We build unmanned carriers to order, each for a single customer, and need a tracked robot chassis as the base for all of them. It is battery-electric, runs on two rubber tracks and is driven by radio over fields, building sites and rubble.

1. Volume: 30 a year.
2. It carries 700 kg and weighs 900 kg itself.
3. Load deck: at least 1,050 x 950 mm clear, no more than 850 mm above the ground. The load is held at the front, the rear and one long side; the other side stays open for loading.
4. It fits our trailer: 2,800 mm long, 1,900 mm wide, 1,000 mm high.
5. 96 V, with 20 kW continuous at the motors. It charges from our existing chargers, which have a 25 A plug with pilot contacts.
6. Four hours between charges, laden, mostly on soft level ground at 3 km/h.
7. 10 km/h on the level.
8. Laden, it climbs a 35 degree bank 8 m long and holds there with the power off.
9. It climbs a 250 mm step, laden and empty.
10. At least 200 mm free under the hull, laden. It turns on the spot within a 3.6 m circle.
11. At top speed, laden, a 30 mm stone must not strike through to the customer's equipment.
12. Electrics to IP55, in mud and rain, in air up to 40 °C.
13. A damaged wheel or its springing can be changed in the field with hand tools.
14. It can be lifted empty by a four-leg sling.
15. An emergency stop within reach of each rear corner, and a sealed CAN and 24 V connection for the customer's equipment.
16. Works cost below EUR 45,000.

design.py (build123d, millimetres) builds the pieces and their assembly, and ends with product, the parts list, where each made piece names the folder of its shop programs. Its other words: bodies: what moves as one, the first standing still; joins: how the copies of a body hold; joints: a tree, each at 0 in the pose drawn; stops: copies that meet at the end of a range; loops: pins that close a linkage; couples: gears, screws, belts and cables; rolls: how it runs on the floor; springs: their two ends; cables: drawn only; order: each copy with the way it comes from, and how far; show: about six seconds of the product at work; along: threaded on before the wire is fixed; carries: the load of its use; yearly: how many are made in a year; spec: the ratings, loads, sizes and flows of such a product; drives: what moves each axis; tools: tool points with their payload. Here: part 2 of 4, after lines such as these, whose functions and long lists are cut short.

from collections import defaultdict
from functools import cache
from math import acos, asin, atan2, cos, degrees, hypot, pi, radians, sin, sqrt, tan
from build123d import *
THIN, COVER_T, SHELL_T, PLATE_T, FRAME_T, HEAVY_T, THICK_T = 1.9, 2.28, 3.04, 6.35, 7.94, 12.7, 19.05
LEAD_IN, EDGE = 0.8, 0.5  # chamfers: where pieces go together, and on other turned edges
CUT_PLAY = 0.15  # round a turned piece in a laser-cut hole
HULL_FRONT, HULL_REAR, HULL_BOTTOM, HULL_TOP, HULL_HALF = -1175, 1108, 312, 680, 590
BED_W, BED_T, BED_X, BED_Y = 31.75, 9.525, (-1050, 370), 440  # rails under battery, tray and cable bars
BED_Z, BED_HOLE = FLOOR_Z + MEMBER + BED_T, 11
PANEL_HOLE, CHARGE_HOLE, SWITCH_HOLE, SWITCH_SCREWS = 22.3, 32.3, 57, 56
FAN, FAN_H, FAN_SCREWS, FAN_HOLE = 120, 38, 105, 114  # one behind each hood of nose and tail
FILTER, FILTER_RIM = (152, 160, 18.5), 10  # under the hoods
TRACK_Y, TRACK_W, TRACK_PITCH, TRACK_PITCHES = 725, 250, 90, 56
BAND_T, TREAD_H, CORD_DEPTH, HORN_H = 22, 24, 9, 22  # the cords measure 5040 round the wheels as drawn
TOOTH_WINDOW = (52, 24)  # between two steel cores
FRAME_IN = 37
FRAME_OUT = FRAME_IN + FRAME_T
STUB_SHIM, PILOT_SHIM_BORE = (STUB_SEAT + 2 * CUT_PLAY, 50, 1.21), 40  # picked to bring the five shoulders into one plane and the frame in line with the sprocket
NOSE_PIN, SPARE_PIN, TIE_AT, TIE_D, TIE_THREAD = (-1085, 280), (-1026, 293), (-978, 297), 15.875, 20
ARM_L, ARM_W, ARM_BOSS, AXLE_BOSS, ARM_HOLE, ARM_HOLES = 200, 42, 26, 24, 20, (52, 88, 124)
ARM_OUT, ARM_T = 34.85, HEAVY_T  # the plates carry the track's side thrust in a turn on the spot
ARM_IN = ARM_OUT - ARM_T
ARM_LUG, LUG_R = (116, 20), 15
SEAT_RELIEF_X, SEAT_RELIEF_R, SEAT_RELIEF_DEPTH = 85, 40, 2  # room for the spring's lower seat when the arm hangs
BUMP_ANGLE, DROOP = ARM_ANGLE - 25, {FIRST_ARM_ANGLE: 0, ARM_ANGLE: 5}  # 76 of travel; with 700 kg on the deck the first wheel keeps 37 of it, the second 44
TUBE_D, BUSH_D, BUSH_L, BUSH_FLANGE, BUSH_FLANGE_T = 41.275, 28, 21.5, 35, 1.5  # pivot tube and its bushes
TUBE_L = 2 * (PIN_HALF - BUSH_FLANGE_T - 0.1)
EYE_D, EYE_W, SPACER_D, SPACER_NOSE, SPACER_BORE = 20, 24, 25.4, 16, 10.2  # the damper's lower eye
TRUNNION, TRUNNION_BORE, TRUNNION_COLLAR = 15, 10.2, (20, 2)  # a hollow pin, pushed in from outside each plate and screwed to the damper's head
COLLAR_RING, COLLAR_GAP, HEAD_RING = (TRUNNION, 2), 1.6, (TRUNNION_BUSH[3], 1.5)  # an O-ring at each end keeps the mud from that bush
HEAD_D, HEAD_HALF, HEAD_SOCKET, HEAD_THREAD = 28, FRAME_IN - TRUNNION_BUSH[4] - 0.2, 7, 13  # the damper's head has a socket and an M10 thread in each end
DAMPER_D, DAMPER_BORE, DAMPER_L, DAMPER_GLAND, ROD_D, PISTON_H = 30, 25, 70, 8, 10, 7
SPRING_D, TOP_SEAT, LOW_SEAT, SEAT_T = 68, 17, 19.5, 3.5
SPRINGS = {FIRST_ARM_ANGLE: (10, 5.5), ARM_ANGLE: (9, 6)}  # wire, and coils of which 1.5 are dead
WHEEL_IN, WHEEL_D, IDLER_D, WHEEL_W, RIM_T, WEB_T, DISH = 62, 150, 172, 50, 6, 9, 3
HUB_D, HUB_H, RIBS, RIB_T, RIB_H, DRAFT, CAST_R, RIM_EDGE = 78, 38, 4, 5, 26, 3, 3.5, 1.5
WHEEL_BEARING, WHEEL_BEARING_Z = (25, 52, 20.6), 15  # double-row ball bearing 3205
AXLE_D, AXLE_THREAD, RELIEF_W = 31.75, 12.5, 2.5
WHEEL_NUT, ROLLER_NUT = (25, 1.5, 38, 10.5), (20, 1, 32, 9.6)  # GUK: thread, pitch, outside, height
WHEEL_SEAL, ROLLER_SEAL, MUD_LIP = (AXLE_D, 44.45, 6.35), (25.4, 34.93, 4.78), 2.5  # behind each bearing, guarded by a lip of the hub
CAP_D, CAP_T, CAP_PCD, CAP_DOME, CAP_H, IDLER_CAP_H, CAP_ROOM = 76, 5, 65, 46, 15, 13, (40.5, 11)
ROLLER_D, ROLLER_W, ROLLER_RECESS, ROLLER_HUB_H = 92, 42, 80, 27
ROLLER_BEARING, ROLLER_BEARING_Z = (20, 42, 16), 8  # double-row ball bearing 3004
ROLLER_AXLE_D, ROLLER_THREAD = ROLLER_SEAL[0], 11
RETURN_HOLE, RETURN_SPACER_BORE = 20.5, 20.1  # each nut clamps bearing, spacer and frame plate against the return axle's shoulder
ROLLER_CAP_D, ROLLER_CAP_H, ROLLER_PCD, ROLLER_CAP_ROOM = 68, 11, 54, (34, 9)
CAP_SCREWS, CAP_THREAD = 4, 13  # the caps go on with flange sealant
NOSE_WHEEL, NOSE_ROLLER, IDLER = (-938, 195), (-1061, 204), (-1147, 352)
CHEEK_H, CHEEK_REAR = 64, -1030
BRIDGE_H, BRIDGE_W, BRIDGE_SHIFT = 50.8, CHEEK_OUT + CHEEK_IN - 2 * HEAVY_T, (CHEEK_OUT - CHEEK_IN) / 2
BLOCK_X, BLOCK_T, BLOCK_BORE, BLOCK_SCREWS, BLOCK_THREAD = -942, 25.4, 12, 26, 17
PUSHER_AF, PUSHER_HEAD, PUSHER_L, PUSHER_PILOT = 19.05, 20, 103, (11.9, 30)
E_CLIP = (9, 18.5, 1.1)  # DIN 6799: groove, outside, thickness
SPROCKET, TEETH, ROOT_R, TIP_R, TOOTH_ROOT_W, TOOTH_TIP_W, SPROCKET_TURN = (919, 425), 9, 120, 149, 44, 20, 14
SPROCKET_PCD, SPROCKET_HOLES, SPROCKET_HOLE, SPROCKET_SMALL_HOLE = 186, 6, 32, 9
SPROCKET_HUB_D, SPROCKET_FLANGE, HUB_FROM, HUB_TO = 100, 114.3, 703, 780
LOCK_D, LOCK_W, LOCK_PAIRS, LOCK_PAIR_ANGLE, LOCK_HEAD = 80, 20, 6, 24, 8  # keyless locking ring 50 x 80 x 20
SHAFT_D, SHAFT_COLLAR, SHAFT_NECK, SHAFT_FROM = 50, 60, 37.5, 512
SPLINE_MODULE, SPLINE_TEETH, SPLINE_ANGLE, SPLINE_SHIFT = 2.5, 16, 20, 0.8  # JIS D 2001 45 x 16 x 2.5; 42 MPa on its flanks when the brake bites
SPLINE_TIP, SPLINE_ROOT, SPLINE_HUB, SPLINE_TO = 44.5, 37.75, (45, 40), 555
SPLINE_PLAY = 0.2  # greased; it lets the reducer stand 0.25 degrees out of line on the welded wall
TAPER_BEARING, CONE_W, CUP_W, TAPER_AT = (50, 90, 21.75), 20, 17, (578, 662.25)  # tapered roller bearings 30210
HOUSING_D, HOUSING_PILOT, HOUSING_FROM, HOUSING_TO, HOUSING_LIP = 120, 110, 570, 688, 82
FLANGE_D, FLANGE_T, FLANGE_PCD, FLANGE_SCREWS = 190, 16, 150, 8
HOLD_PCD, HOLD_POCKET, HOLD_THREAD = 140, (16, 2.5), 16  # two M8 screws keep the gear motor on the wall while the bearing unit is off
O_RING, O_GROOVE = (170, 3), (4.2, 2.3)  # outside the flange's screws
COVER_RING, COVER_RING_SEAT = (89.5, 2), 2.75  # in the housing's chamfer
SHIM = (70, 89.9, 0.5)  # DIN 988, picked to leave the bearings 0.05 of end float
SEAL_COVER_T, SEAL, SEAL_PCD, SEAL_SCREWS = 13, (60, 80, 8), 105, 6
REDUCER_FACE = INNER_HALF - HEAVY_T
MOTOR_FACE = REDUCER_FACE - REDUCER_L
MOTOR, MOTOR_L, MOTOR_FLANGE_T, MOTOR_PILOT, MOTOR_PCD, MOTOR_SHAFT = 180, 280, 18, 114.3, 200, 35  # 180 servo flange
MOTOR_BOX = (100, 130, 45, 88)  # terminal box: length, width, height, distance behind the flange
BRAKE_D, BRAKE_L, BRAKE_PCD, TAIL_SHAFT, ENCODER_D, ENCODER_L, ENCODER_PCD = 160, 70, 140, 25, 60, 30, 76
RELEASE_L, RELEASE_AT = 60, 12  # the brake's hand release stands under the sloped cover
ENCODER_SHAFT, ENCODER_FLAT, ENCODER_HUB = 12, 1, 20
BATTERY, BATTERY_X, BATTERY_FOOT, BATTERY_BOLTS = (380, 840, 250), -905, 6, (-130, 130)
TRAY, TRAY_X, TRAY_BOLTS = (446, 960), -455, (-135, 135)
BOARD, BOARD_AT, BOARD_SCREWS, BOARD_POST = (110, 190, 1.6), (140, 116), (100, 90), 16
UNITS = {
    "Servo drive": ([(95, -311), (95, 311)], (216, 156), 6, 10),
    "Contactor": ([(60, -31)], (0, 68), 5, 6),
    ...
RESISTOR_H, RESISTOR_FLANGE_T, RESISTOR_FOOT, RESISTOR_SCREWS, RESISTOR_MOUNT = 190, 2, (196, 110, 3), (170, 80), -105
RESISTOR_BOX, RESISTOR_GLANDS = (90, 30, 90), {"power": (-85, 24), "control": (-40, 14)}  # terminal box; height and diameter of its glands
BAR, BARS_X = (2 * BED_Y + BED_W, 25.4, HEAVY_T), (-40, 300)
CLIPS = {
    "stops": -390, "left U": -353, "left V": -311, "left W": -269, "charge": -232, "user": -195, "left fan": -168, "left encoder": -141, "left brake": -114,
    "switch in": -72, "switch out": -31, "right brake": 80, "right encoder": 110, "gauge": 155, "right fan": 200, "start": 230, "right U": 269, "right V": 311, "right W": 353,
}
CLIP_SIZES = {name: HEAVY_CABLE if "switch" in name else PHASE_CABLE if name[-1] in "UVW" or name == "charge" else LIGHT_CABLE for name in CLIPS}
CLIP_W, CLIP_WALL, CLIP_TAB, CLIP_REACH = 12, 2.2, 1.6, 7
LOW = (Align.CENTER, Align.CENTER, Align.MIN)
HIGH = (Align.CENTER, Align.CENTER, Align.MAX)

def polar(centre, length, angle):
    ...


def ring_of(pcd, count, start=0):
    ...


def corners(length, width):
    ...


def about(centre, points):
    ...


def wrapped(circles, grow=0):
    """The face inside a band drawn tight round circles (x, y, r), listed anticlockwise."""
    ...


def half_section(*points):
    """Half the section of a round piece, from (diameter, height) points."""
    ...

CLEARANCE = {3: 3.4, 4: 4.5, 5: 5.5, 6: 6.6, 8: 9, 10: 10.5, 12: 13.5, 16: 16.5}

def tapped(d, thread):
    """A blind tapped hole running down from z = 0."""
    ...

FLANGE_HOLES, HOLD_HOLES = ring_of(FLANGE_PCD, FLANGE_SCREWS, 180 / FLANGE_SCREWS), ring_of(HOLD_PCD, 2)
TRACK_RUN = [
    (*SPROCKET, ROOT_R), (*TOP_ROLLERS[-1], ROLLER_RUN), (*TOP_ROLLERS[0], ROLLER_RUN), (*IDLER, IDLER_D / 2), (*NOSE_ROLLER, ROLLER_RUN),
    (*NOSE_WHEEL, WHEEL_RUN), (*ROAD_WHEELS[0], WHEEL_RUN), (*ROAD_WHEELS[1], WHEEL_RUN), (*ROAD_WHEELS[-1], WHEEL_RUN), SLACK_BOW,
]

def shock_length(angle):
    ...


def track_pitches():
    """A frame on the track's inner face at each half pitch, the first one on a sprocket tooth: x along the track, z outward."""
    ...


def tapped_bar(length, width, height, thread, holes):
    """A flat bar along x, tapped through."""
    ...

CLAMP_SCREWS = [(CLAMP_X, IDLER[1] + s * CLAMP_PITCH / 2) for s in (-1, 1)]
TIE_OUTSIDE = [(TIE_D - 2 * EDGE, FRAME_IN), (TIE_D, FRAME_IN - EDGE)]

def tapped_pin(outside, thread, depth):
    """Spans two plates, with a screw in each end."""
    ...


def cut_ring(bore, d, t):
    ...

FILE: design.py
@cache
def make_stub_shim():
    return cut_ring(*STUB_SHIM)


@cache
def make_frame_tie():
    return tapped_pin(TIE_OUTSIDE, 10, TIE_THREAD)


@cache
def make_slide_cheek():
    with BuildPart() as cheek:
        with BuildSketch():
            with Locations(IDLER):
                Circle(CHEEK_H / 2)
                Rectangle(CHEEK_REAR - IDLER[0], CHEEK_H, align=(Align.MIN, Align.CENTER))
                Circle(AXLE_D / 2 + CUT_PLAY, mode=Mode.SUBTRACT)
        extrude(amount=HEAVY_T)
        with Locations(*CLAMP_SCREWS):
            Hole(8 / 2)
    return cheek.part


@cache
def make_slide_bridge():
    return tapped_bar(BRIDGE_W, BRIDGE_H, THICK_T, 16, [-BRIDGE_SHIFT])


@cache
def make_tension_block():
    with BuildPart() as block:
        Box(2 * FRAME_IN, BRIDGE_H, BLOCK_T)
        with Locations((0, 0, BLOCK_T / 2)):
            Hole(BLOCK_BORE / 2)
        with Locations(*(Pos(s * FRAME_IN, k * BLOCK_SCREWS / 2, 0) * Rot(0, s * 90, 0) for s in (-1, 1) for k in (-1, 1))):
            add(tapped(8, BLOCK_THREAD), mode=Mode.SUBTRACT)
    return block.part


PUSHER_END, PUSHER_THREAD_FROM, PUSHER_RELIEF = PUSHER_HEAD + PUSHER_L, PUSHER_HEAD + 5, 13
CLIP_GROOVE = (-BLOCK_T - 0.1, -BLOCK_T - 0.1 - E_CLIP[2] - 0.2)
PUSHER_STEM = [(PUSHER_PILOT[0] - 2 * EDGE, -PUSHER_PILOT[1]), (PUSHER_PILOT[0], EDGE - PUSHER_PILOT[1])]
PUSHER_TIP = [(PUSHER_RELIEF, PUSHER_END), (16, PUSHER_END - (16 - PUSHER_RELIEF) / 2)]


@cache
def make_tension_screw():
    """M16; its head bears on the tension block at z = 0, and a clip behind the block keeps it."""
    (pilot_d, pilot_l), (near, far) = PUSHER_PILOT, CLIP_GROOVE
    with BuildPart() as screw:
        with BuildSketch():
            RegularPolygon(PUSHER_AF / 2, 6, major_radius=False)
        extrude(amount=PUSHER_HEAD)
        revolve(half_section(
            (0, -pilot_l), *PUSHER_STEM, (pilot_d, far), (E_CLIP[0], far), (E_CLIP[0], near), (pilot_d, near), (pilot_d, 0),
            (PUSHER_RELIEF, 0), (PUSHER_RELIEF, PUSHER_THREAD_FROM), (16, PUSHER_THREAD_FROM), *reversed(PUSHER_TIP), (0, PUSHER_END)), Axis.Z)
    return screw.part


# ---------------------------------------------------------------- arms and wheels


@cache
def make_arm_plate():
    with BuildPart() as plate:
        with BuildSketch():
            Rectangle(ARM_L, ARM_W, align=(Align.MIN, Align.CENTER))
            Circle(ARM_BOSS)
            with Locations((SEAT_RELIEF_X, ARM_W / 2 - SEAT_RELIEF_DEPTH + SEAT_RELIEF_R)):
                Circle(SEAT_RELIEF_R, mode=Mode.SUBTRACT)
            with Locations((ARM_L, 0)):
                Circle(AXLE_BOSS)
                Circle(AXLE_D / 2 + CUT_PLAY, mode=Mode.SUBTRACT)
            with Locations(ARM_LUG):
                Circle(LUG_R)
                Circle(CLEARANCE[10] / 2, mode=Mode.SUBTRACT)
            Circle(TUBE_D / 2 + CUT_PLAY, mode=Mode.SUBTRACT)
            with Locations(*((x, -2) for x in ARM_HOLES)):
                Circle(ARM_HOLE / 2, mode=Mode.SUBTRACT)
        extrude(amount=ARM_T)
    return plate.part


@cache
def make_pivot_tube():
    with BuildPart() as tube:
        Cylinder(TUBE_D / 2, TUBE_L)
        Hole(BUSH_D / 2)
        chamfer(tube.edges().filter_by(GeomType.CIRCLE), EDGE)
    return tube.part


def axle_end(d, bearing, bearing_z, pitch, thread, shoulder=0):
    """From the shoulder out: bearing seat, relief groove and fine thread, as (diameter, height)."""
    shoulder, outer = shoulder or WHEEL_IN + bearing_z, WHEEL_IN + bearing_z + bearing[2]
    seat, end, fit, relief = outer - 0.6, outer + thread, bearing[0] - 0.01, bearing[0] - 1.6 * pitch  # h6: the inner ring stands still
    return [(d, shoulder - 0.3), (d - 0.6, shoulder), (fit, shoulder), (fit, seat), (relief, seat), (relief, seat + RELIEF_W),
            (fit, seat + RELIEF_W), (fit, end - pitch), (fit - 2 * pitch, end), (0, end)]


WHEEL_AXLE_END = axle_end(AXLE_D, WHEEL_BEARING, WHEEL_BEARING_Z, WHEEL_NUT[1], AXLE_THREAD)
ROLLER_AXLE_END = axle_end(ROLLER_AXLE_D, ROLLER_BEARING, ROLLER_BEARING_Z, ROLLER_NUT[1], ROLLER_THREAD)
RETURN_AXLE_END = axle_end(ROLLER_AXLE_D, ROLLER_BEARING, ROLLER_BEARING_Z, ROLLER_NUT[1], ROLLER_THREAD, FRAME_IN)
RETURN_SPACER_L = WHEEL_IN + ROLLER_BEARING_Z - FRAME_OUT


def axle(end):
    with BuildPart() as shaft:
        revolve(half_section(*((d, -z) for d, z in reversed(end)), *end), Axis.Z)
    return shaft.part


@cache
def make_wheel_axle():
    return axle(WHEEL_AXLE_END)


@cache
def make_roller_axle():
    return axle(ROLLER_AXLE_END)


@cache
def make_return_axle():
    return axle(RETURN_AXLE_END)


@cache
def make_roller_spacer():
    with BuildPart() as spacer:
        Cylinder(ROLLER_AXLE_D / 2, RETURN_SPACER_L, align=LOW)
        chamfer(spacer.edges().filter_by(GeomType.CIRCLE).sort_by(Axis.Z)[-1], EDGE)
        Hole(RETURN_SPACER_BORE / 2)
    return spacer.part


TRUNNION_FROM, TRUNNION_NECK = HEAD_HALF - HEAD_SOCKET, FRAME_OUT + COLLAR_GAP
TRUNNION_TO, TRUNNION_FIT = TRUNNION_NECK + TRUNNION_COLLAR[1], TRUNNION - 0.03  # f7
TRUNNION_JOURNAL = [(TRUNNION_FIT - 2 * EDGE, TRUNNION_FROM), (TRUNNION_FIT, TRUNNION_FROM + EDGE),
                    (TRUNNION_FIT, TRUNNION_NECK - EDGE), (TRUNNION_FIT + 2 * EDGE, TRUNNION_NECK), (TRUNNION_COLLAR[0], TRUNNION_NECK)]
SPACER_L = ARM_IN - EYE_W / 2 - 0.05
SPACER_OUTSIDE = [(SPACER_NOSE, SPACER_L), (SPACER_D, SPACER_L - 6)]


@cache
def make_trunnion_pin():
    """From the track's middle. It rocks with the damper, 18 MPa on its bush at full bump; with its screw out, it is drawn out by its collar."""
    with BuildPart() as pin:
        revolve(half_section((TRUNNION_BORE, TRUNNION_FROM), *TRUNNION_JOURNAL, (TRUNNION_COLLAR[0], TRUNNION_TO), (TRUNNION_BORE, TRUNNION_TO)), Axis.Z)
    return pin.part


@cache
def make_eye_spacer():
    """Its wide foot is clamped to the arm's plate and takes the bending off the bolt."""
    with BuildPart() as spacer:
        revolve(half_section((SPACER_BORE, SPACER_L), *SPACER_OUTSIDE, (SPACER_D, 0), (SPACER_BORE, 0)), Axis.Z)
    return spacer.part


def hub_bore(seal, bearing, bearing_z, top):
    """From the hub's face inward: lead-in, bearing seat, lead-in, seal seat, and the lip that keeps stones from the seal."""
    d, gap = bearing[1] - 0.025, seal[0] + 1.25  # N7: the outer ring turns, and the bearing has C3 play for it
    return [(d + 2 * LEAD_IN, top), (d, top - LEAD_IN), (d, bearing_z), (seal[1] + 2 * EDGE, bearing_z), (seal[1], bearing_z - EDGE), (seal[1], MUD_LIP), (gap, MUD_LIP), (gap, 0)]


WHEEL_BORE = hub_bore(WHEEL_SEAL, WHEEL_BEARING, WHEEL_BEARING_Z, HUB_H)
ROLLER_BORE = hub_bore(ROLLER_SEAL, ROLLER_BEARING, ROLLER_BEARING_Z, ROLLER_HUB_H)


def wheel_hollows(d, stock=0):
    """What the sand leaves free in a cast wheel: the pockets between the ribs, the ring above them, and the dish at its back."""
    lean, top, rim = 2 * tan(radians(DRAFT)), WHEEL_W + stock + 1, d - 2 * RIM_T
    hub_at, rim_at = (lambda z: (HUB_D + lean * (HUB_H - z), z)), (lambda z: (rim - lean * (WHEEL_W - z), z))
    with BuildPart() as sand:
        revolve(half_section(hub_at(RIB_H), hub_at(WEB_T), rim_at(WEB_T), rim_at(RIB_H)), Axis.Z)
        for k in range(RIBS // 2):
            with BuildSketch(Plane.XZ.rotated((0, 0, 360 * k / RIBS))):
                with Locations((0, WEB_T)):
                    Trapezoid(RIB_T + lean * (RIB_H - WEB_T), RIB_H - WEB_T, 90 - DRAFT, align=(Align.CENTER, Align.MIN))
            extrude(amount=d / 2, both=True, mode=Mode.SUBTRACT)
        fillet(sand.edges().filter_by(lambda edge: edge.center().Z < RIB_H - 1), CAST_R)
        revolve(half_section((0, top), (0, HUB_H + stock), hub_at(HUB_H + stock), hub_at(RIB_H), rim_at(RIB_H), rim_at(top)), Axis.Z)
        revolve(half_section((HUB_D - 12 - 2 * stock, -stock), (HUB_D - 12 + 2 * DISH, DISH), (rim - 16 - 2 * DISH, DISH), (rim - 16 + 2 * stock, -stock)), Axis.Z)
    return sand.part


def cast_wheel(d):
    with BuildPart() as wheel:
        Cylinder(d / 2, WHEEL_W, align=LOW)
        chamfer(wheel.edges().filter_by(GeomType.CIRCLE), RIM_EDGE)
        add(wheel_hollows(d), mode=Mode.SUBTRACT)
        revolve(half_section((0, 0), (0, HUB_H), *WHEEL_BORE), Axis.Z, mode=Mode.SUBTRACT)
        with Locations(*((x, y, HUB_H) for x, y in ring_of(CAP_PCD, CAP_SCREWS))):
            add(tapped(5, CAP_THREAD), mode=Mode.SUBTRACT)
    return wheel.part


@cache
def make_road_wheel():
    return cast_wheel(WHEEL_D)


@cache
def make_idler():
    return cast_wheel(IDLER_D)


def tread(d, width):
    """A wheel's running face, from its back to its front."""
    return [(d - 2 * RIM_EDGE, 0), (d, RIM_EDGE), (d, width - RIM_EDGE), (d - 2 * RIM_EDGE, width)]


ROLLER_INSIDE = [(ROLLER_RECESS, ROLLER_W), (ROLLER_RECESS, ROLLER_HUB_H), *ROLLER_BORE]


@cache
def make_roller():
    with BuildPart() as roller:
        revolve(half_section(*tread(ROLLER_D, ROLLER_W), *ROLLER_INSIDE), Axis.Z)
        with Locations(*((x, y, ROLLER_HUB_H) for x, y in ring_of(ROLLER_PCD, CAP_SCREWS))):
            add(tapped(5, CAP_THREAD), mode=Mode.SUBTRACT)
    return roller.part


def cap_inside(bearing, reach, room):
    """A cap's spigot, which presses the bearing's outer ring, and the room for the nut."""
    d = bearing[1] - 0.1
    return [(0, room[1]), (room[0], room[1]), (room[0], 1 - reach), (d - 6, 1 - reach), (d - 6, -reach), (d - 1, -reach), (d, 0.5 - reach), (d, 0)]


WHEEL_CAP_INSIDE = cap_inside(WHEEL_BEARING, HUB_H - WHEEL_BEARING_Z - WHEEL_BEARING[2], CAP_ROOM)
ROLLER_CAP_INSIDE = cap_inside(ROLLER_BEARING, ROLLER_HUB_H - ROLLER_BEARING_Z - ROLLER_BEARING[2], ROLLER_CAP_ROOM)
HUB_CAP_OUTSIDE = [(CAP_D, 0), (CAP_D, CAP_T - 0.5), (CAP_D - 1, CAP_T), (CAP_DOME + 4, CAP_T), (CAP_DOME, CAP_H - 3), (CAP_DOME - 8, CAP_H), (0, CAP_H)]
IDLER_CAP_OUTSIDE = [(CAP_D, 0), (CAP_D, IDLER_CAP_H - 1), (CAP_D - 2, IDLER_CAP_H), (0, IDLER_CAP_H)]
ROLLER_CAP_OUTSIDE = [(ROLLER_CAP_D, 0), (ROLLER_CAP_D, ROLLER_CAP_H - 1), (ROLLER_CAP_D - 2, ROLLER_CAP_H), (0, ROLLER_CAP_H)]


def bearing_cap(inside, outside, pcd):
    with BuildPart() as cap:
        revolve(half_section(*inside, *outside), Axis.Z)
        with PolarLocations(pcd / 2, CAP_SCREWS):
            Hole(CLEARANCE[5] / 2)
    return cap.part


@cache
def make_hub_cap():
    return bearing_cap(WHEEL_CAP_INSIDE, HUB_CAP_OUTSIDE, CAP_PCD)


@cache
def make_idler_cap():
    return bearing_cap(WHEEL_CAP_INSIDE, IDLER_CAP_OUTSIDE, CAP_PCD)


@cache
def make_roller_cap():
    return bearing_cap(ROLLER_CAP_INSIDE, ROLLER_CAP_OUTSIDE, ROLLER_PCD)


# ---------------------------------------------------------------- drive; z is the distance from the robot's middle plane


SPROCKET_SEAT = TRACK_Y - THICK_T / 2
SMALL_HOLES = ring_of(SPROCKET_PCD, SPROCKET_HOLES, 180 / SPROCKET_HOLES)
LOCK_AT = HUB_TO - LOCK_HEAD - LOCK_W
BEARING_END, SLEEVE_FROM = TAPER_AT[1] + TAPER_BEARING[2], TAPER_AT[1] + CONE_W
SEAL_COVER_TO = HOUSING_TO + SEAL_COVER_T
SLIP_BORE, SHRINK_BORE = SHAFT_D + 0.06, SHAFT_D - 0.02


@cache
def make_sprocket():
    foot = sqrt(ROOT_R**2 - (TOOTH_ROOT_W / 2) ** 2) - 2
    with BuildPart() as sprocket:
        with BuildSketch() as outline:
            Circle(ROOT_R)
            with PolarLocations(0, TEETH):
                Polygon((foot, -TOOTH_ROOT_W / 2), (TIP_R, -TOOTH_TIP_W / 2), (TIP_R, TOOTH_TIP_W / 2), (foot, TOOTH_ROOT_W / 2), align=None)
            by_radius = outline.vertices().sort_by_distance((0, 0, 0))
            fillet(by_radius[-2 * TEETH:], 10)
            fillet(outline.vertices().sort_by_distance((0, 0, 0))[:2 * TEETH], 16)
            Circle(SPROCKET_HUB_D / 2 + CUT_PLAY, mode=Mode.SUBTRACT)
            with PolarLocations(SPROCKET_PCD / 2, SPROCKET_HOLES):
                Circle(SPROCKET_HOLE / 2, mode=Mode.SUBTRACT)
        extrude(amount=THICK_T)
        with Locations(*SMALL_HOLES):
            Hole(SPROCKET_SMALL_HOLE / 2)
    return sprocket.part


HUB_OUTSIDE = [(SPROCKET_HUB_D - 3, HUB_TO), (SPROCKET_HUB_D, HUB_TO - 1.5), (SPROCKET_HUB_D, SPROCKET_SEAT), (SPROCKET_FLANGE, SPROCKET_SEAT), (SPROCKET_FLANGE, HUB_FROM)]
HUB_INSIDE = [(LOCK_D + 2, HUB_TO), (LOCK_D, HUB_TO - 1), (LOCK_D, LOCK_AT), (SLIP_BORE, LOCK_AT), (SLIP_BORE, HUB_FROM + 1), (SLIP_BORE + 2, HUB_FROM)]


@cache
def make_sprocket_hub():
    with BuildPart() as hub:
        revolve(half_section(*HUB_OUTSIDE, *reversed(HUB_INSIDE)), Axis.Z)
    return hub.part


def spline(tip, root, play):
    """Section of the involute spline between two diameters, its teeth thinner by the play."""
    pressure, pitch_d = radians(SPLINE_ANGLE), SPLINE_MODULE * SPLINE_TEETH
    involute = lambda angle: tan(angle) - angle
    thickness = SPLINE_MODULE * (pi / 2 + 2 * SPLINE_SHIFT * tan(pressure)) - play
    flank = [polar((0, 0), d / 2, degrees(thickness / pitch_d + involute(pressure) - involute(acos(pitch_d * cos(pressure) / d)))) for d in (root - 0.1, (root + tip) / 2, tip)]
    with BuildSketch() as tooth:
        with BuildLine():
            ThreePointArc(*flank)
            ThreePointArc(*((x, -y) for x, y in flank))
            ThreePointArc(flank[2], (tip / 2, 0), (flank[2][0], -flank[2][1]))
            Line(flank[0], (flank[0][0], -flank[0][1]))
        make_face()
    with BuildSketch() as section:
        Circle(root / 2)
        with PolarLocations(0, SPLINE_TEETH, 180 / SPLINE_TEETH):
            add(tooth.sketch)
    return section.sketch


SHAFT_SEAT = SHAFT_D + 0.02  # m5 under the cones
SHAFT_STEP, COLLAR_FROM = TAPER_AT[0] - 3, TAPER_AT[0] + TAPER_BEARING[2]
SPLINE_BLANK = [(SHAFT_NECK, SHAFT_FROM), (SPLINE_TIP, SHAFT_FROM + 2), (SPLINE_TIP, SPLINE_TO)]
SHAFT_INNER = [(SHAFT_SEAT - 2, SHAFT_STEP), (SHAFT_SEAT, SHAFT_STEP + 1), (SHAFT_SEAT, COLLAR_FROM), (SHAFT_COLLAR, COLLAR_FROM)]
SHAFT_OUTER = [(SHAFT_SEAT - 2, HUB_TO), (SHAFT_SEAT, HUB_TO - 1), (SHAFT_SEAT, TAPER_AT[1]), (SHAFT_COLLAR, TAPER_AT[1])]
PULLER_THREAD = 24


@cache
def make_drive_shaft():
    with BuildPart() as shaft:
        neck = [(SHAFT_NECK, SPLINE_TO), (SHAFT_NECK, SHAFT_STEP)]  # the hob runs out in it
        revolve(half_section((0, SHAFT_FROM), *SPLINE_BLANK, *neck, *SHAFT_INNER, *reversed(SHAFT_OUTER), (0, HUB_TO)), Axis.Z)
        with Locations((0, 0, HUB_TO)):
            add(tapped(12, PULLER_THREAD), mode=Mode.SUBTRACT)
        with BuildSketch(Plane.XY.offset(SHAFT_FROM)):
            Circle(SHAFT_D / 2)
            add(spline(SPLINE_HUB[0], SPLINE_ROOT, SPLINE_PLAY), mode=Mode.SUBTRACT)
        extrude(amount=SPLINE_TO - SHAFT_FROM, mode=Mode.SUBTRACT)
    return shaft.part


HOUSING_BARREL = [(HOUSING_D - 2, HOUSING_TO), (HOUSING_D, HOUSING_TO - 1), (HOUSING_D, HULL_HALF + FLANGE_T + 3), (HOUSING_D + 6, HULL_HALF + FLANGE_T),
                  (FLANGE_D - 2, HULL_HALF + FLANGE_T), (FLANGE_D, HULL_HALF + FLANGE_T - 1)]
HOUSING_SPIGOT = [(HOUSING_PILOT - 2, HOUSING_FROM), (HOUSING_PILOT - 0.04, HOUSING_FROM + 1), (HOUSING_PILOT - 0.04, HULL_HALF), (FLANGE_D, HULL_HALF)]
HOUSING_BORE = [(TAPER_BEARING[1] + 2 * COVER_RING_SEAT, HOUSING_TO), (TAPER_BEARING[1], HOUSING_TO - COVER_RING_SEAT),
                (TAPER_BEARING[1], TAPER_AT[0]), (HOUSING_LIP, TAPER_AT[0]), (HOUSING_LIP, HOUSING_FROM)]
SEAL_HOLES, SEAL_THREAD, SEAL_COUNTERBORE = ring_of(SEAL_PCD, SEAL_SCREWS), 15, (11, 6.5)


@cache
def make_bearing_housing():
    with BuildPart() as housing:
        revolve(half_section(*HOUSING_BARREL, *reversed(HOUSING_SPIGOT), *reversed(HOUSING_BORE)), Axis.Z)
        with BuildSketch(Plane.XY.offset(HULL_HALF)):
            Circle(sum(O_RING) / 2 + O_GROOVE[0] / 2)
            Circle(sum(O_RING) / 2 - O_GROOVE[0] / 2, mode=Mode.SUBTRACT)
        extrude(amount=O_GROOVE[1], mode=Mode.SUBTRACT)
        with Locations(*((x, y, HULL_HALF) for x, y in FLANGE_HOLES)):
            Hole(CLEARANCE[12] / 2)
        with Locations(*((x, y, HULL_HALF) for x, y in HOLD_HOLES)):
            Cylinder(HOLD_POCKET[0] / 2, HOLD_POCKET[1], align=LOW, mode=Mode.SUBTRACT)
        with Locations(*((x, y, HOUSING_TO) for x, y in SEAL_HOLES)):
            add(tapped(6, SEAL_THREAD), mode=Mode.SUBTRACT)
    return housing.part


SHIM_TO = BEARING_END + SHIM[2]
SEAL_COVER_SPIGOT = [(TAPER_BEARING[1] - 1.1, SHIM_TO), (TAPER_BEARING[1] - 0.1, SHIM_TO + 0.5), (TAPER_BEARING[1] - 0.1, HOUSING_TO), (HOUSING_D, HOUSING_TO)]
SEAL_COVER_BORE = [(HOUSING_LIP, SHIM_TO), (HOUSING_LIP, SHIM_TO + 1), (SEAL[1] + 1, SHIM_TO + 1), (SEAL[1], SHIM_TO + 2), (SEAL[1], SEAL_COVER_TO - 4),
                   (SEAL[0] + 1, SEAL_COVER_TO - 4), (SEAL[0] + 1, SEAL_COVER_TO)]


@cache
def make_seal_cover():
    with BuildPart() as lid:
        revolve(half_section(*SEAL_COVER_SPIGOT, (HOUSING_D, SEAL_COVER_TO), *reversed(SEAL_COVER_BORE)), Axis.Z)
        with Locations(*((x, y, SEAL_COVER_TO) for x, y in SEAL_HOLES)):
            CounterBoreHole(CLEARANCE[6] / 2, SEAL_COUNTERBORE[0] / 2, SEAL_COUNTERBORE[1])
    return lid.part

@cache
def make_seal_sleeve():
    with BuildPart() as sleeve:  # shrunk on, so that it turns with the shaft and no water creeps under it
        with Locations((0, 0, SLEEVE_FROM)):
            Cylinder(SEAL[0] / 2, HUB_FROM - SLEEVE_FROM, align=LOW)
            Hole(SHRINK_BORE / 2)
        rims = sleeve.edges().filter_by(GeomType.CIRCLE).group_by(Axis.Z)
        chamfer([*rims[-1], rims[0].sort_by(SortBy.RADIUS)[0]], LEAD_IN)
    return sleeve.part


# ---------------------------------------------------------------- tray and controller


BOARD_HOLES = corners(*BOARD_SCREWS) + corners(0, BOARD[1] - 10)
POST_HOLE = 4.2  # for M3 clinch standoffs
TRAY_HOLES = corners(TRAY_BOLTS[1] - TRAY_BOLTS[0], 2 * BED_Y)
TRAY_THREADS = [(*p, thread) for spots, pitch, thread, _ in UNITS.values() for spot in spots for p in about(spot, corners(*pitch))]


@cache
def make_tray():
    with BuildPart() as tray:
        with BuildSketch():
            RectangleRounded(*TRAY, 10)
            with Locations(*TRAY_HOLES):
                Circle(BED_HOLE / 2, mode=Mode.SUBTRACT)
        extrude(amount=PLATE_T)
        for x, y, thread in TRAY_THREADS:
            with Locations((x, y)):
                Hole(thread / 2)
        with Locations(*about(BOARD_AT, BOARD_HOLES)):
            Hole(POST_HOLE / 2)
    return tray.part


def clip_offset(d):
    """From a clip's cable to its screw."""
    return d / 2 + CLIP_WALL + CLIP_REACH


CLIP_SCREWS = {name: y + clip_offset(CLIP_SIZES[name]) for name, y in CLIPS.items()}


@cache
def make_cable_bar():
    with BuildPart() as bar:
        add(tapped_bar(*BAR, 5, list(CLIP_SCREWS.values())))
        with Locations(*corners(2 * BED_Y, 0)):
            Hole(BED_HOLE / 2)
    return bar.part


@cache
def make_controller_board():
    with BuildPart() as board:
        with BuildSketch():
            RectangleRounded(*BOARD[:2], 3)
            with Locations(*BOARD_HOLES):
                Circle(3.2 / 2, mode=Mode.SUBTRACT)
        extrude(amount=BOARD[2])
    return board.part


# ---------------------------------------------------------------- bought: running gear


@cache
def make_track():
    half, frames = TRACK_W / 2, track_pitches()
    with BuildPart() as block:  # one stepped tread block, rooted in the band
        for z, ends, sides in ((BAND_T - 11, 0, 0), (BAND_T + TREAD_H, 13, 6)):
            with BuildSketch(Plane.XY.offset(z)):
                Polygon((ends - 42, half - 0.5 - sides), (ends - 42, 62 + sides), (ends - 22, 54 + sides), (ends - 22, 14 + sides), (42 - ends, 14 + sides),
                        (42 - ends, 76 - sides), (22 - ends, 84 - sides), (22 - ends, half - 0.5 - sides), align=None)
        loft(ruled=True)
    with BuildPart() as horns:  # guide horns on a steel core: the sprocket runs between them, the wheels outside
        for y in (-35, 35):
            for z, length, width in ((6, 36, 48), (-HORN_H, 14, 38)):
                with BuildSketch(Plane.XY.offset(z)):
                    with Locations((0, y)):
                        Rectangle(length, width)
            loft(ruled=True)
    with BuildPart() as track:
        with BuildSketch(Plane.XZ):
            add(wrapped(TRACK_RUN, BAND_T))
            add(wrapped(TRACK_RUN), mode=Mode.SUBTRACT)
        extrude(amount=half, both=True)
        with Locations(*frames[0::2]):
            Box(*TOOTH_WINDOW, 3 * BAND_T, mode=Mode.SUBTRACT)
        add([f * block.part for f in frames[1::2]] + [f * Rot(0, 0, 180) * block.part for f in frames[0::2]] + [f * h for f in frames[1::2] for h in horns.solids()])
        Box(2 * HULL_REAR, 2 * TRACK_W, TREAD_H, align=HIGH, mode=Mode.SUBTRACT)  # the floor presses the end blocks flat
    return track.part


def tube(bore, d, low, high):
    with BuildPart() as ring:
        revolve(half_section((bore, low), (d, low), (d, high), (bore, high)), Axis.Z)
    return ring.part


def ring_split(bearing):
    return bearing[0] + 0.32 * (bearing[1] - bearing[0])


@cache
def make_inner_ring(bearing):
    with BuildPart() as ring:
        add(tube(bearing[0], ring_split(bearing), 0, bearing[2]))
        chamfer(ring.edges().filter_by(GeomType.CIRCLE).group_by(SortBy.RADIUS)[0], 0.6)
    return ring.part


@cache
def make_outer_ring(bearing):
    """With the rolling elements and seals, which lie a little below its faces."""
    bore, d, width = ring_split(bearing) + 0.1, *bearing[1:]
    land = d - 0.26 * (d - bearing[0])
    with BuildPart() as ring:
        revolve(half_section((bore, 0.5), (land, 0.5), (land, 0), (d, 0), (d, width), (land, width), (land, width - 0.5), (bore, width - 0.5)), Axis.Z)
        chamfer(ring.edges().filter_by(GeomType.CIRCLE).group_by(SortBy.RADIUS)[-1], 0.6)
    return ring.part


def race(z):
    """Diameter over the tapered rollers, at z from the cone's back."""
    return 85 - 0.4 * z


@cache
def make_bearing_cone():
    bore, _, width = TAPER_BEARING
    mouth = width - CUP_W
    with BuildPart() as cone:
        revolve(half_section((bore, 1), (bore + 2, 0), (66, 0), (66, 2), (race(mouth), mouth), (race(CONE_W - 1), CONE_W - 1), (61, CONE_W - 1), (61, CONE_W), (bore, CONE_W)), Axis.Z)
    return cone.part


@cache
def make_bearing_cup():
    _, d, width = TAPER_BEARING
    mouth = width - CUP_W
    with BuildPart() as cup:
        revolve(half_section((race(mouth) + 0.04, mouth), (d, mouth), (d, width - 1), (d - 2, width), (race(width) + 0.04, width)), Axis.Z)
    return cup.part


@cache
def make_flanged_bush(bore, d, length, flange, flange_t):
    with BuildPart() as bush:
        Cylinder(flange / 2, flange_t, align=LOW)
        Cylinder(d / 2 + 0.02, length - flange_t, align=HIGH)
        Hole(bore / 2 + 0.01)
    return bush.part


@cache
def make_damper_body():
    """From its trunnions, along the damper."""
    gland, top = DAMPER_L - DAMPER_GLAND, -HEAD_D / 2 - 1
    with BuildPart() as body:
        Cylinder(HEAD_D / 2, 2 * HEAD_HALF, rotation=(90, 0, 0))
        chamfer(body.edges().filter_by(GeomType.CIRCLE), EDGE)
        revolve(half_section(
            (0, top), (DAMPER_D - 4, top), (DAMPER_D, top + 2), (DAMPER_D, TOP_SEAT - SEAT_T), (SPRING_D, TOP_SEAT - SEAT_T), (SPRING_D, TOP_SEAT), (DAMPER_D, TOP_SEAT),
            (DAMPER_D, DAMPER_L), (0, DAMPER_L)), Axis.Z)
        revolve(half_section((0, top + 4), (DAMPER_BORE, top + 4), (DAMPER_BORE, gland), (ROD_D + 0.1, gland), (ROD_D + 0.1, DAMPER_L), (0, DAMPER_L)), Axis.Z, mode=Mode.SUBTRACT)
        with Locations(*(Rot(s * 90, 0, 0) * Pos(0, 0, TRUNNION_FROM) for s in (-1, 1))):
            Cylinder(TRUNNION / 2 + 0.01, HEAD_SOCKET, align=LOW, mode=Mode.SUBTRACT)
            Cylinder(10 / 2, HEAD_THREAD, align=HIGH, mode=Mode.SUBTRACT)
    return body.part


@cache
def make_damper_rod(angle):
    """From its eye. The piston meets the gland at full droop, the bump stop meets the body at full bump."""
    piston = shock_length(angle + DROOP[angle]) - DAMPER_L + DAMPER_GLAND
    stop = shock_length(BUMP_ANGLE) - DAMPER_L
    with BuildPart() as rod:
        Cylinder(EYE_D / 2, EYE_W, rotation=(90, 0, 0))
        Box(14, 16, 13, align=LOW)
        Cylinder(10.06 / 2, EYE_W, rotation=(90, 0, 0), mode=Mode.SUBTRACT)  # the eye turns on a sleeve of its own, which the bolt clamps between the spacers
        revolve(half_section(
            (0, 12), (14, 12), (14, LOW_SEAT - SEAT_T), (SPRING_D, LOW_SEAT - SEAT_T), (SPRING_D, LOW_SEAT), (22, LOW_SEAT), (22, stop), (ROD_D, stop),
            (ROD_D, piston), (DAMPER_BORE - 0.1, piston), (DAMPER_BORE - 0.1, piston + PISTON_H), (0, piston + PISTON_H)), Axis.Z)
    return rod.part


@cache
def make_shock_spring(angle):
    """Chrome-silicon wire, peened, ends ground. As drawn it is 12 shorter than free (the first one 18), and it still presses at full droop.
    On the bump stop it bears 900 MPa (the first one 820) and is 5 short of solid."""
    length, (wire, coils) = shock_length(angle) - TOP_SEAT - LOW_SEAT, SPRINGS[angle]
    with BuildPart() as spring:
        with BuildLine():
            coil = Helix((length - 1) / coils, length - 1, (SPRING_D - wire) / 2, center=(0, 0, 0.5))
        with BuildSketch(Plane(coil @ 0, z_dir=coil % 0)):
            Circle(wire / 2)
        sweep(path=coil, is_frenet=True)
        Box(2 * SPRING_D, 2 * SPRING_D, length, align=LOW, mode=Mode.INTERSECT)
    return spring.part


# ---------------------------------------------------------------- bought: drive; z is the distance from the robot's middle plane


MOTOR_TAIL = MOTOR_FACE - MOTOR_L
BRAKE_TAIL = MOTOR_TAIL - BRAKE_L
MOTOR_HOLES = ring_of(MOTOR_PCD, 4, 45)
BRAKE_HOLES, ENCODER_HOLES = ring_of(BRAKE_PCD, 3, 30), ring_of(ENCODER_PCD, 2)
CARRIER_FROM, SUN_FROM = MOTOR_FACE + 92, MOTOR_FACE + 8
# cable glands on top of the drive: (height above its axis, distance from the middle plane)
PHASE_GLANDS = [(MOTOR / 2 + MOTOR_BOX[2] + 16, MOTOR_FACE - MOTOR_BOX[3] + z) for z in (-42, 0, 42)]
BRAKE_GLAND, ENCODER_GLAND = (BRAKE_D / 2 + 14, MOTOR_TAIL - 39), (ENCODER_D / 2 + 14, BRAKE_TAIL - 18)


def gland(at, d):
    with BuildPart() as fitting:
        with Locations((0, at[0] - 10, at[1])):
            Cylinder(d / 2, 20, rotation=(90, 0, 0))
    return fitting.part


def hoist_lug(height, z):
    """On top of the gear motor."""
    with BuildPart() as lug:
        with BuildSketch(Plane.XY.offset(z)):
            with Locations((0, height + 16)):
                Circle(18)
                Rectangle(36, 20, align=(Align.CENTER, Align.MAX))
                Circle(10, mode=Mode.SUBTRACT)
        extrude(amount=4, both=True)
    return lug.part


@cache
def make_locking_ring():
    """Its screws stand in pairs, with jacking holes and the slit between them."""
    face, pcd, between = LOCK_AT + LOCK_W, (SHAFT_D + LOCK_D) / 2, 180 / LOCK_PAIRS
    screws = [p for s in (-1, 1) for p in ring_of(pcd, LOCK_PAIRS, between + s * LOCK_PAIR_ANGLE / 2)]
    with BuildPart() as ring:
        add(tube(SHAFT_SEAT, LOCK_D, LOCK_AT, face))
        add(tube(SHAFT_D + 4, SHAFT_D + 5, face - 2, face), mode=Mode.SUBTRACT)
        with Locations(*((x, y, face) for x, y in ring_of(pcd, LOCK_PAIRS // 2, 2 * between))):
            Cylinder(6 / 2, LOCK_W / 2, align=HIGH, mode=Mode.SUBTRACT)
        with Locations((pcd / 2, 0, LOCK_AT)):
            Box(LOCK_D - SHAFT_D, 2, LOCK_W, align=LOW, mode=Mode.SUBTRACT)
        with Locations(*((x, y, face) for x, y in screws)):
            Cylinder(13 / 2, LOCK_HEAD, align=LOW)
        with BuildSketch(Plane.XY.offset(HUB_TO)):
            with Locations(*screws):
                RegularPolygon(3, 6, major_radius=False)
        extrude(amount=-4.5, mode=Mode.SUBTRACT)
    return ring.part


@cache
def make_shaft_seal():
    bore, d, width, top = SEAL[0] - 0.8, SEAL[1] + 0.3, SEAL[2], SEAL_COVER_TO - 4  # lips and rubber case as they are before fitting
    with BuildPart() as seal:
        revolve(half_section((bore, top), (d, top), (d, top - width), (d - 4, top - width), (d - 4, top - 2), (bore + 4, top - 2), (bore + 4, top - 7), (bore, top - 7)), Axis.Z)
    return seal.part


@cache
def make_hub_seal(size):
    bore, d, width = size[0] - 0.4, size[1] + 0.2, size[2]  # lips and rubber case as they are before fitting
    with BuildPart() as seal:
        revolve(half_section((bore, 0), (d, 0), (d, width), (d - 3, width), (d - 3, 1.5), (bore + 3, 1.5), (bore + 3, width - 1), (bore, width - 1)), Axis.Z)
    return seal.part


@cache
def make_o_ring(bore, cord):
    with BuildPart() as ring:
        Torus((bore + cord) / 2, cord / 2)
    return ring.part


@cache
def make_washer(bore, d, t):
    return tube(bore, d, 0, t)


@cache
def make_reducer_case():
    face, back = REDUCER_FACE, MOTOR_FACE
    with BuildPart() as case:
        with BuildSketch(Plane.XY.offset(back)) as flange:
            Rectangle(MOTOR, MOTOR)
            chamfer(flange.vertices(), 8)
        extrude(amount=40)
        revolve(half_section((0, back), (170, back), (170, face - 30), (FLANGE_D, face - 30), (FLANGE_D, face), (0, face)), Axis.Z)
        revolve(half_section(
            (0, back), (MOTOR_PILOT, back), (MOTOR_PILOT, back + 5), (60.1, back + 5), (60.1, back + 70), (144, back + 70), (144, face - 45), (75.1, face - 45),
            (75.1, face - 5), (HOUSING_PILOT, face - 5), (HOUSING_PILOT, face), (0, face)), Axis.Z, mode=Mode.SUBTRACT)
        with Locations(*((x, y, face) for x, y in FLANGE_HOLES)):
            Cylinder(12 / 2, 26, align=HIGH, mode=Mode.SUBTRACT)
        with Locations(*((x, y, face) for x, y in HOLD_HOLES)):
            Cylinder(8 / 2, HOLD_THREAD, align=HIGH, mode=Mode.SUBTRACT)
        with Locations(*((x, y, back) for x, y in MOTOR_HOLES)):
            Cylinder(12 / 2, 26, align=LOW, mode=Mode.SUBTRACT)
        add(hoist_lug(170 / 2, back + 70))
    return case.part


@cache
def make_reducer_output():
    """The planet carrier with its hollow, splined shaft."""
    mouth, floor = REDUCER_FACE - 6, SHAFT_FROM - 3
    with BuildPart() as output:
        revolve(half_section(
            (0, CARRIER_FROM), (140, CARRIER_FROM), (140, REDUCER_FACE - 45.1), (75, REDUCER_FACE - 45.1), (75, mouth), (SPLINE_HUB[0] + 2, mouth),
            (SHAFT_NECK, mouth - 3), (0, mouth - 3)), Axis.Z)
        with BuildSketch(Plane.XY.offset(floor)):
            add(spline(*SPLINE_HUB, 0))
        extrude(amount=mouth - floor, mode=Mode.SUBTRACT)
    return output.part


@cache
def make_reducer_input():
    """The sun shaft with the first stage."""
    with BuildPart() as sun:
        revolve(half_section(
            (MOTOR_SHAFT, SUN_FROM), (60, SUN_FROM), (60, MOTOR_FACE + 70.1), (120, MOTOR_FACE + 70.1), (120, CARRIER_FROM - 0.1), (0, CARRIER_FROM - 0.1),
            (0, MOTOR_FACE + 81), (MOTOR_SHAFT, MOTOR_FACE + 81)), Axis.Z)
        with Locations((0, 0, SUN_FROM)):
            Box(MOTOR_SHAFT / 2 + 3.3, 10.04, 70, align=(Align.MIN, Align.CENTER, Align.MIN), mode=Mode.SUBTRACT)
    return sun.part


@cache
def make_motor_stator():
    length, width, height, behind = MOTOR_BOX
    with BuildPart() as stator:
        with BuildSketch(Plane.XY.offset(MOTOR_TAIL)) as section:
            Rectangle(MOTOR, MOTOR)
            chamfer(section.vertices(), 8)
        extrude(amount=MOTOR_L)
        with Locations(*((1.15 * x, 1.15 * y, MOTOR_TAIL) for x, y in MOTOR_HOLES)):
            Cylinder(29, MOTOR_L - MOTOR_FLANGE_T, align=LOW, mode=Mode.SUBTRACT)
        with Locations((0, 0, MOTOR_FACE)):
            Cylinder(MOTOR_PILOT / 2 - 0.02, 3.2, align=LOW)
        with Locations((0, MOTOR / 2 + height / 2, MOTOR_FACE - behind)):
            Box(length, height, width)
        add([gland(at, 24) for at in PHASE_GLANDS])
        add(hoist_lug(MOTOR / 2, MOTOR_TAIL + 56))
        revolve(half_section(
            (0, MOTOR_TAIL), (TAIL_SHAFT + 0.1, MOTOR_TAIL), (TAIL_SHAFT + 0.1, MOTOR_TAIL + 30), (102, MOTOR_TAIL + 30), (102, MOTOR_FACE - 30),
            (MOTOR_SHAFT + 0.1, MOTOR_FACE - 30), (MOTOR_SHAFT + 0.1, MOTOR_FACE + 4), (0, MOTOR_FACE + 4)), Axis.Z, mode=Mode.SUBTRACT)
        with Locations(*((x, y, MOTOR_FACE) for x, y in MOTOR_HOLES)):
            Cylinder(CLEARANCE[12] / 2, MOTOR_FLANGE_T, align=HIGH, mode=Mode.SUBTRACT)
        with Locations(*((x, y, MOTOR_TAIL) for x, y in BRAKE_HOLES)):
            Cylinder(8 / 2, 18, align=LOW, mode=Mode.SUBTRACT)
    return stator.part


@cache
def make_motor_rotor():
    """With the key on its shaft, and the flats that drive the brake disc and the encoder's hub."""
    with BuildPart() as rotor:
        revolve(half_section(
            (0, BRAKE_TAIL - 26), (ENCODER_SHAFT, BRAKE_TAIL - 26), (ENCODER_SHAFT, BRAKE_TAIL + 40), (TAIL_SHAFT, BRAKE_TAIL + 40), (TAIL_SHAFT, MOTOR_TAIL + 30.1), (100, MOTOR_TAIL + 30.1),
            (100, MOTOR_FACE - 30.1), (MOTOR_SHAFT - 0.02, MOTOR_FACE - 30.1), (MOTOR_SHAFT - 0.02, MOTOR_FACE + 79), (0, MOTOR_FACE + 79)), Axis.Z)
        with Locations((0, 0, MOTOR_FACE + 15)):
            Box(MOTOR_SHAFT / 2 + 3, 10, 56, align=(Align.MIN, Align.CENTER, Align.MIN))
        with Locations((TAIL_SHAFT / 2, 0, BRAKE_TAIL + 40)):
            Box(6, TAIL_SHAFT, 29, align=LOW, mode=Mode.SUBTRACT)
        with Locations((ENCODER_SHAFT / 2, 0, BRAKE_TAIL)):
            Box(2 * ENCODER_FLAT, ENCODER_SHAFT, ENCODER_L, align=HIGH, mode=Mode.SUBTRACT)
    return rotor.part


@cache
def make_brake_magnet():
    with BuildPart() as magnet:
        revolve(half_section((30, BRAKE_TAIL), (BRAKE_D, BRAKE_TAIL), (BRAKE_D, MOTOR_TAIL), (124, MOTOR_TAIL), (124, MOTOR_TAIL - 14), (30, MOTOR_TAIL - 14)), Axis.Z)
        add(gland(BRAKE_GLAND, 16))
        with Locations((0, BRAKE_D / 2 + RELEASE_L / 2, MOTOR_TAIL - RELEASE_AT)):
            Cylinder(5, RELEASE_L + 4, rotation=(90, 0, 0))
            with Locations((0, RELEASE_L / 2, 0)):
                Sphere(10)
        with Locations(*((x, y, BRAKE_TAIL) for x, y in BRAKE_HOLES)):
            Hole(CLEARANCE[8] / 2)
            Cylinder(7.5, 40, align=LOW, mode=Mode.SUBTRACT)
        with Locations(*((x, y, BRAKE_TAIL) for x, y in ENCODER_HOLES)):
            Cylinder(4 / 2, 12, align=LOW, mode=Mode.SUBTRACT)
    return magnet.part


@cache
def make_brake_disc():
    with BuildPart() as disc:
        with BuildSketch(Plane.XY.offset(MOTOR_TAIL - 13.8)):
            Circle(TAIL_SHAFT / 2 + 0.02)
            with Locations((TAIL_SHAFT / 2, 0)):
                Rectangle(5.96, TAIL_SHAFT, mode=Mode.SUBTRACT)
        bore = extrude(amount=13.6, mode=Mode.PRIVATE)
        with Locations((0, 0, MOTOR_TAIL - 13.8)):
            Cylinder(60, 12.6, align=LOW)
        add(bore, mode=Mode.SUBTRACT)
    return disc.part


@cache
def make_encoder():
    with BuildPart() as encoder:
        with Locations((0, 0, BRAKE_TAIL)):
            Cylinder(ENCODER_D / 2, ENCODER_L, align=HIGH)
            Box(ENCODER_PCD + 14, 20, 4, align=HIGH)
            Hole(ENCODER_HUB / 2 + 0.05)
        add(gland(ENCODER_GLAND, 14))
        with Locations(*((x, y, BRAKE_TAIL) for x, y in ENCODER_HOLES)):
            Hole(CLEARANCE[4] / 2)
    return encoder.part


@cache
def make_encoder_hub():
    """The encoder's hollow shaft, with a D bore for the flat on the rotor's spigot."""
    with BuildPart() as hub:
        with BuildSketch(Plane.XY.offset(BRAKE_TAIL - ENCODER_L)):
            Circle(ENCODER_HUB / 2)
            Circle(ENCODER_SHAFT / 2 + 0.01, mode=Mode.SUBTRACT)
            with Locations((ENCODER_SHAFT / 2, 0)):
                Rectangle(2 * ENCODER_FLAT - 0.02, ENCODER_SHAFT * 0.7)
        extrude(amount=ENCODER_L - 1)
    return hub.part


# ---------------------------------------------------------------- bought: electrics


# terminals of each unit: (x, y, top, diameter)
TERMINALS = {
    "Servo drive": {"U": (70, -42, 144, 16), "V": (70, 0, 144, 16), "W": (70, 42, 144, 16), "+": (-70, -30, 144, 16), "-": (-70, 30, 144, 16),
                    "control": (-25, 0, 140, 18), "encoder": (15, 0, 140, 16), "resistor": (-45, 60, 144, 24)},
    "Contactor": {"in": (15, 0, 86, 20), "out": (-15, 0, 86, 20), "coil": (0, -20, 78, 9)},
    "Branch fuse": {"in": (0, -15, 40, 8), "out": (0, 15, 40, 8)},
    "Precharge unit": {"in": (12, -15, 42, 8), "out": (-12, -15, 42, 8), "coil": (0, 18, 42, 10)},
    "Negative bar": {"battery": (0, -15, 44, 20), "left": (0, -45, 44, 16), "right": (0, 45, 44, 16), "converter": (0, 15, 44, 10)},
    "Fuse holder": {"in": (-35, 0, 48, 20), "out": (35, 0, 48, 20)},
    "Drive fuse": {"in": (25, 0, 44, 16), "out": (-25, 0, 44, 16)},
    "Charge relay": {"battery": (-15, -20, 70, 18), "socket": (15, 25, 70, 18), "interlock": (-15, 25, 66, 9)},
    "Converter": {"+": (25, -60, 56, 8), "-": (25, -35, 56, 8), "out": (-20, -60, 56, 14)},
    "Receiver": {"signal": (15, 0, 34, 10), "antenna": (-15, 0, 34, 8)},
}
# sockets in the battery's rear face: (y, z, diameter)
BATTERY_SOCKETS, BATTERY_PLUG = {"+": (-72, 150, 34), "-": (65, 150, 34), "data": (125, 230, 20), "charge": (-300, 150, 26)}, 25


def tray_unit(name, foot, case):
    """A unit on the tray: foot plate, case (a box, or a round can of a diameter and height) and terminals."""
    _, pitch, thread, foot_t = UNITS[name]
    with BuildPart() as unit:
        with BuildSketch():
            RectangleRounded(*foot, 5)
            with Locations(*corners(*pitch)):
                Circle(CLEARANCE[thread] / 2, mode=Mode.SUBTRACT)
        extrude(amount=foot_t)
        with BuildSketch():
            RectangleRounded(*case[:2], 4) if len(case) == 3 else Circle(case[0] / 2)
        extrude(amount=case[-1])
        for x, y, top, d in TERMINALS[name].values():
            with Locations((x, y)):
                Cylinder(d / 2, top, align=LOW)
    return unit.part


@cache
def make_servo_drive():
    """Its case stands on a finned sink, through which two fans of its own blow toward the tail."""
    length, width, sink, foot_t = 190, 170, 56, UNITS["Servo drive"][3]
    with BuildPart() as drive:
        add(tray_unit("Servo drive", (240, 180), (length, width, 130)))
        with Locations((0, 0, foot_t)):
            with GridLocations(0, 10, 1, 16):
                Box(length, 7, sink, align=LOW, mode=Mode.SUBTRACT)
        with BuildSketch(Plane.YZ.offset(-length / 2)):
            with Locations(*((s * 31, foot_t + 30) for s in (-1, 1))):
                Rectangle(60, 60)
                Circle(28, mode=Mode.SUBTRACT)
        extrude(amount=-25)
    return drive.part


@cache
def make_contactor():
    return tray_unit("Contactor", (58, 82), (56, 72))


@cache
def make_branch_fuse():
    return tray_unit("Branch fuse", (24, 80), (20, 52, 32))


@cache
def make_precharge_unit():
    return tray_unit("Precharge unit", (50, 90), (48, 60, 34))


@cache
def make_negative_bar():
    return tray_unit("Negative bar", (36, 156), (30, 122, 28))


@cache
def make_fuse_holder():
    return tray_unit("Fuse holder", (152, 38), (116, 34, 36))


@cache
def make_drive_fuse():
    return tray_unit("Drive fuse", (110, 32), (80, 28, 32))


@cache
def make_charge_relay():
    return tray_unit("Charge relay", (74, 120), (70, 90, 58))


RESISTOR_TERMINALS = {name: (0, -FAN / 2 - RESISTOR_BOX[1] - 14, z) for name, (z, _) in RESISTOR_GLANDS.items()}


@cache
def make_brake_resistor():
    """From its outlet flange down: finned elements in a jacket, then the fan. The foot's slots let it be set to the front cover."""
    wall, fins = 1.5, 13
    with BuildPart() as resistor:
        with BuildSketch():
            RectangleRounded(FILTER[1], FILTER[0], 5)
        extrude(amount=-RESISTOR_FLANGE_T)
        Box(FAN, FAN, RESISTOR_H, align=HIGH)
        Box(FAN - 2 * wall, FAN - 2 * wall, RESISTOR_H - wall, align=HIGH, mode=Mode.SUBTRACT)
        Cylinder(FAN_HOLE / 2, RESISTOR_H, align=HIGH, mode=Mode.SUBTRACT)
        with Locations((0, 0, -15)):
            with GridLocations(FAN / (fins + 1), 0, fins, 1):
                Box(1.5, FAN - wall, RESISTOR_H - 40, align=HIGH)
        with Locations((0, 0, -RESISTOR_H)):
            with Locations(Pos(0, 0, -FAN_H) * Rot(180, 0, 0)):
                add(make_fan())
        with Locations((0, -(FAN + RESISTOR_BOX[1]) / 2, sum(z for z, _ in RESISTOR_GLANDS.values()) / 2)):
            Box(*RESISTOR_BOX)
        for name, at in RESISTOR_TERMINALS.items():
            with Locations(Pos(at) * Rot(-90, 0, 0)):
                Cylinder(RESISTOR_GLANDS[name][1] / 2, 20, align=LOW)
        with BuildSketch(Plane.XZ.offset(-FAN / 2)):
            with Locations((0, RESISTOR_MOUNT)):
                RectangleRounded(*RESISTOR_FOOT[:2], 5)
                with Locations(*corners(*RESISTOR_SCREWS)):
                    SlotCenterToCenter(4, CLEARANCE[6], rotation=90, mode=Mode.SUBTRACT)
        extrude(amount=-RESISTOR_FOOT[2])
    return resistor.part


@cache
def make_converter():
    return tray_unit("Converter", (100, 202), (96, 168, 46))


@cache
def make_receiver():
    return tray_unit("Receiver", (90, 44), (60, 40, 26))


@cache
def make_battery():
    length, width, height = BATTERY
    with BuildPart() as battery:
        Box(length, width, height, align=LOW)
        fillet(battery.edges().filter_by(Axis.Z), 10)
        Box(length - 60, 2 * BED_Y + 40, BATTERY_FOOT, align=LOW)
        with Locations(*((x, s * BED_Y) for x in BATTERY_BOLTS for s in (-1, 1))):
            Hole(BED_HOLE / 2)
        for y, z, d in BATTERY_SOCKETS.values():
            with Locations((length / 2, y, z)):
                Cylinder(d / 2, 2 * BATTERY_PLUG, rotation=(0, 90, 0))
        with Locations(*((x, 0, height) for x in BATTERY_BOLTS)):  # lugs for the hoist
            Box(50, 6, 40, align=LOW)
            with Locations((0, 0, 20)):
                Cylinder(11, 6, rotation=(90, 0, 0), mode=Mode.SUBTRACT)
    return battery.part


NECK_L, STOP_STROKE, BLOCK_L = 18, 5, 42


def panel_unit(neck, *face):
    """A fitting for a panel's hole: its face stands on z = 0, its threaded neck points down."""
    with BuildPart() as unit:
        revolve(half_section((0, -NECK_L), (neck, -NECK_L), (neck, 0), *face), Axis.Z)
    return unit.part


@cache
def make_stop_base():
    return panel_unit(22, (60, 0), (60, 1.5), (33, 1.5), (30, 20), (16.1, 20), (16.1, 14), (20, 14), (20, 4), (0, 4))


@cache
def make_stop_button():
    with BuildPart() as button:
        revolve(half_section((0, 11), (19.9, 11), (19.9, 14), (16, 14), (16, 20 + STOP_STROKE), (34, 20 + STOP_STROKE), (40, 30), (40, 36), (34, 39), (0, 40)), Axis.Z)
    return button.part


@cache
def make_contact_block():
    with BuildPart() as block:
        Box(40, 30, BLOCK_L, align=HIGH)
        fillet(block.edges().filter_by(Axis.Z), 4)
        Cylinder(22 / 2, NECK_L, align=HIGH, mode=Mode.SUBTRACT)
    return block.part


@cache
def make_start_button():
    return panel_unit(22, (29, 0), (29, 2), (26, 4), (20, 4), (20, 3), (0, 3))


@cache
def make_user_socket():
    return panel_unit(22, (29, 0), (29, 3), (24, 3), (24, 11), (0, 11))


@cache
def make_charge_socket():
    return panel_unit(32, (44, 0), (44, 3), (38, 3), (38, 12), (0, 12))


@cache
def make_antenna():
    return panel_unit(22, (48, 0), (46, 10), (36, 15), (0, 16))


@cache
def make_battery_gauge():
    with BuildPart() as gauge:
        with BuildSketch():
            RectangleRounded(32, 64, 4)
        extrude(amount=3)
        with Locations((0, 0, 3)):
            Box(22, 52, 1, mode=Mode.SUBTRACT)
        Cylinder(22 / 2, NECK_L, align=HIGH)
    return gauge.part


SWITCH_DEPTH, SWITCH_STUDS, SWITCH_SCREW_L = 50, (-14, 14), 16
SWITCH_CAN, SWITCH_BACK = 56, 12 - SWITCH_DEPTH
SHROUD_WALL, SHROUD_LAP, SHROUD_H, SHROUD_SCREWS, SHROUD_GRIP, SHROUD_THREAD = 2.5, 8, 22, corners(38, 0), 10, 9  # shuts in the switch's studs


@cache
def make_switch_body():
    with BuildPart() as body:
        with BuildSketch():
            RectangleRounded(70, 70, 5)
            with Locations(*corners(SWITCH_SCREWS, SWITCH_SCREWS)):
                Circle(CLEARANCE[4] / 2, mode=Mode.SUBTRACT)
        extrude(amount=5)
        revolve(half_section(
            (0, SWITCH_BACK), (SWITCH_CAN, SWITCH_BACK), (SWITCH_CAN, 5), (60, 5), (60, 28), (68, 28), (68, 40), (62, 45), (20.1, 45), (20.1, 38), (30, 38), (30, 30), (0, 30)), Axis.Z)
        with Locations(*((0, y, -SWITCH_DEPTH) for y in SWITCH_STUDS)):
            Cylinder(10, 14, align=LOW)
        with Locations(*((x, y, SWITCH_BACK) for x, y in SHROUD_SCREWS)):
            Cylinder(4 / 2, SHROUD_THREAD, align=LOW, mode=Mode.SUBTRACT)
    return body.part
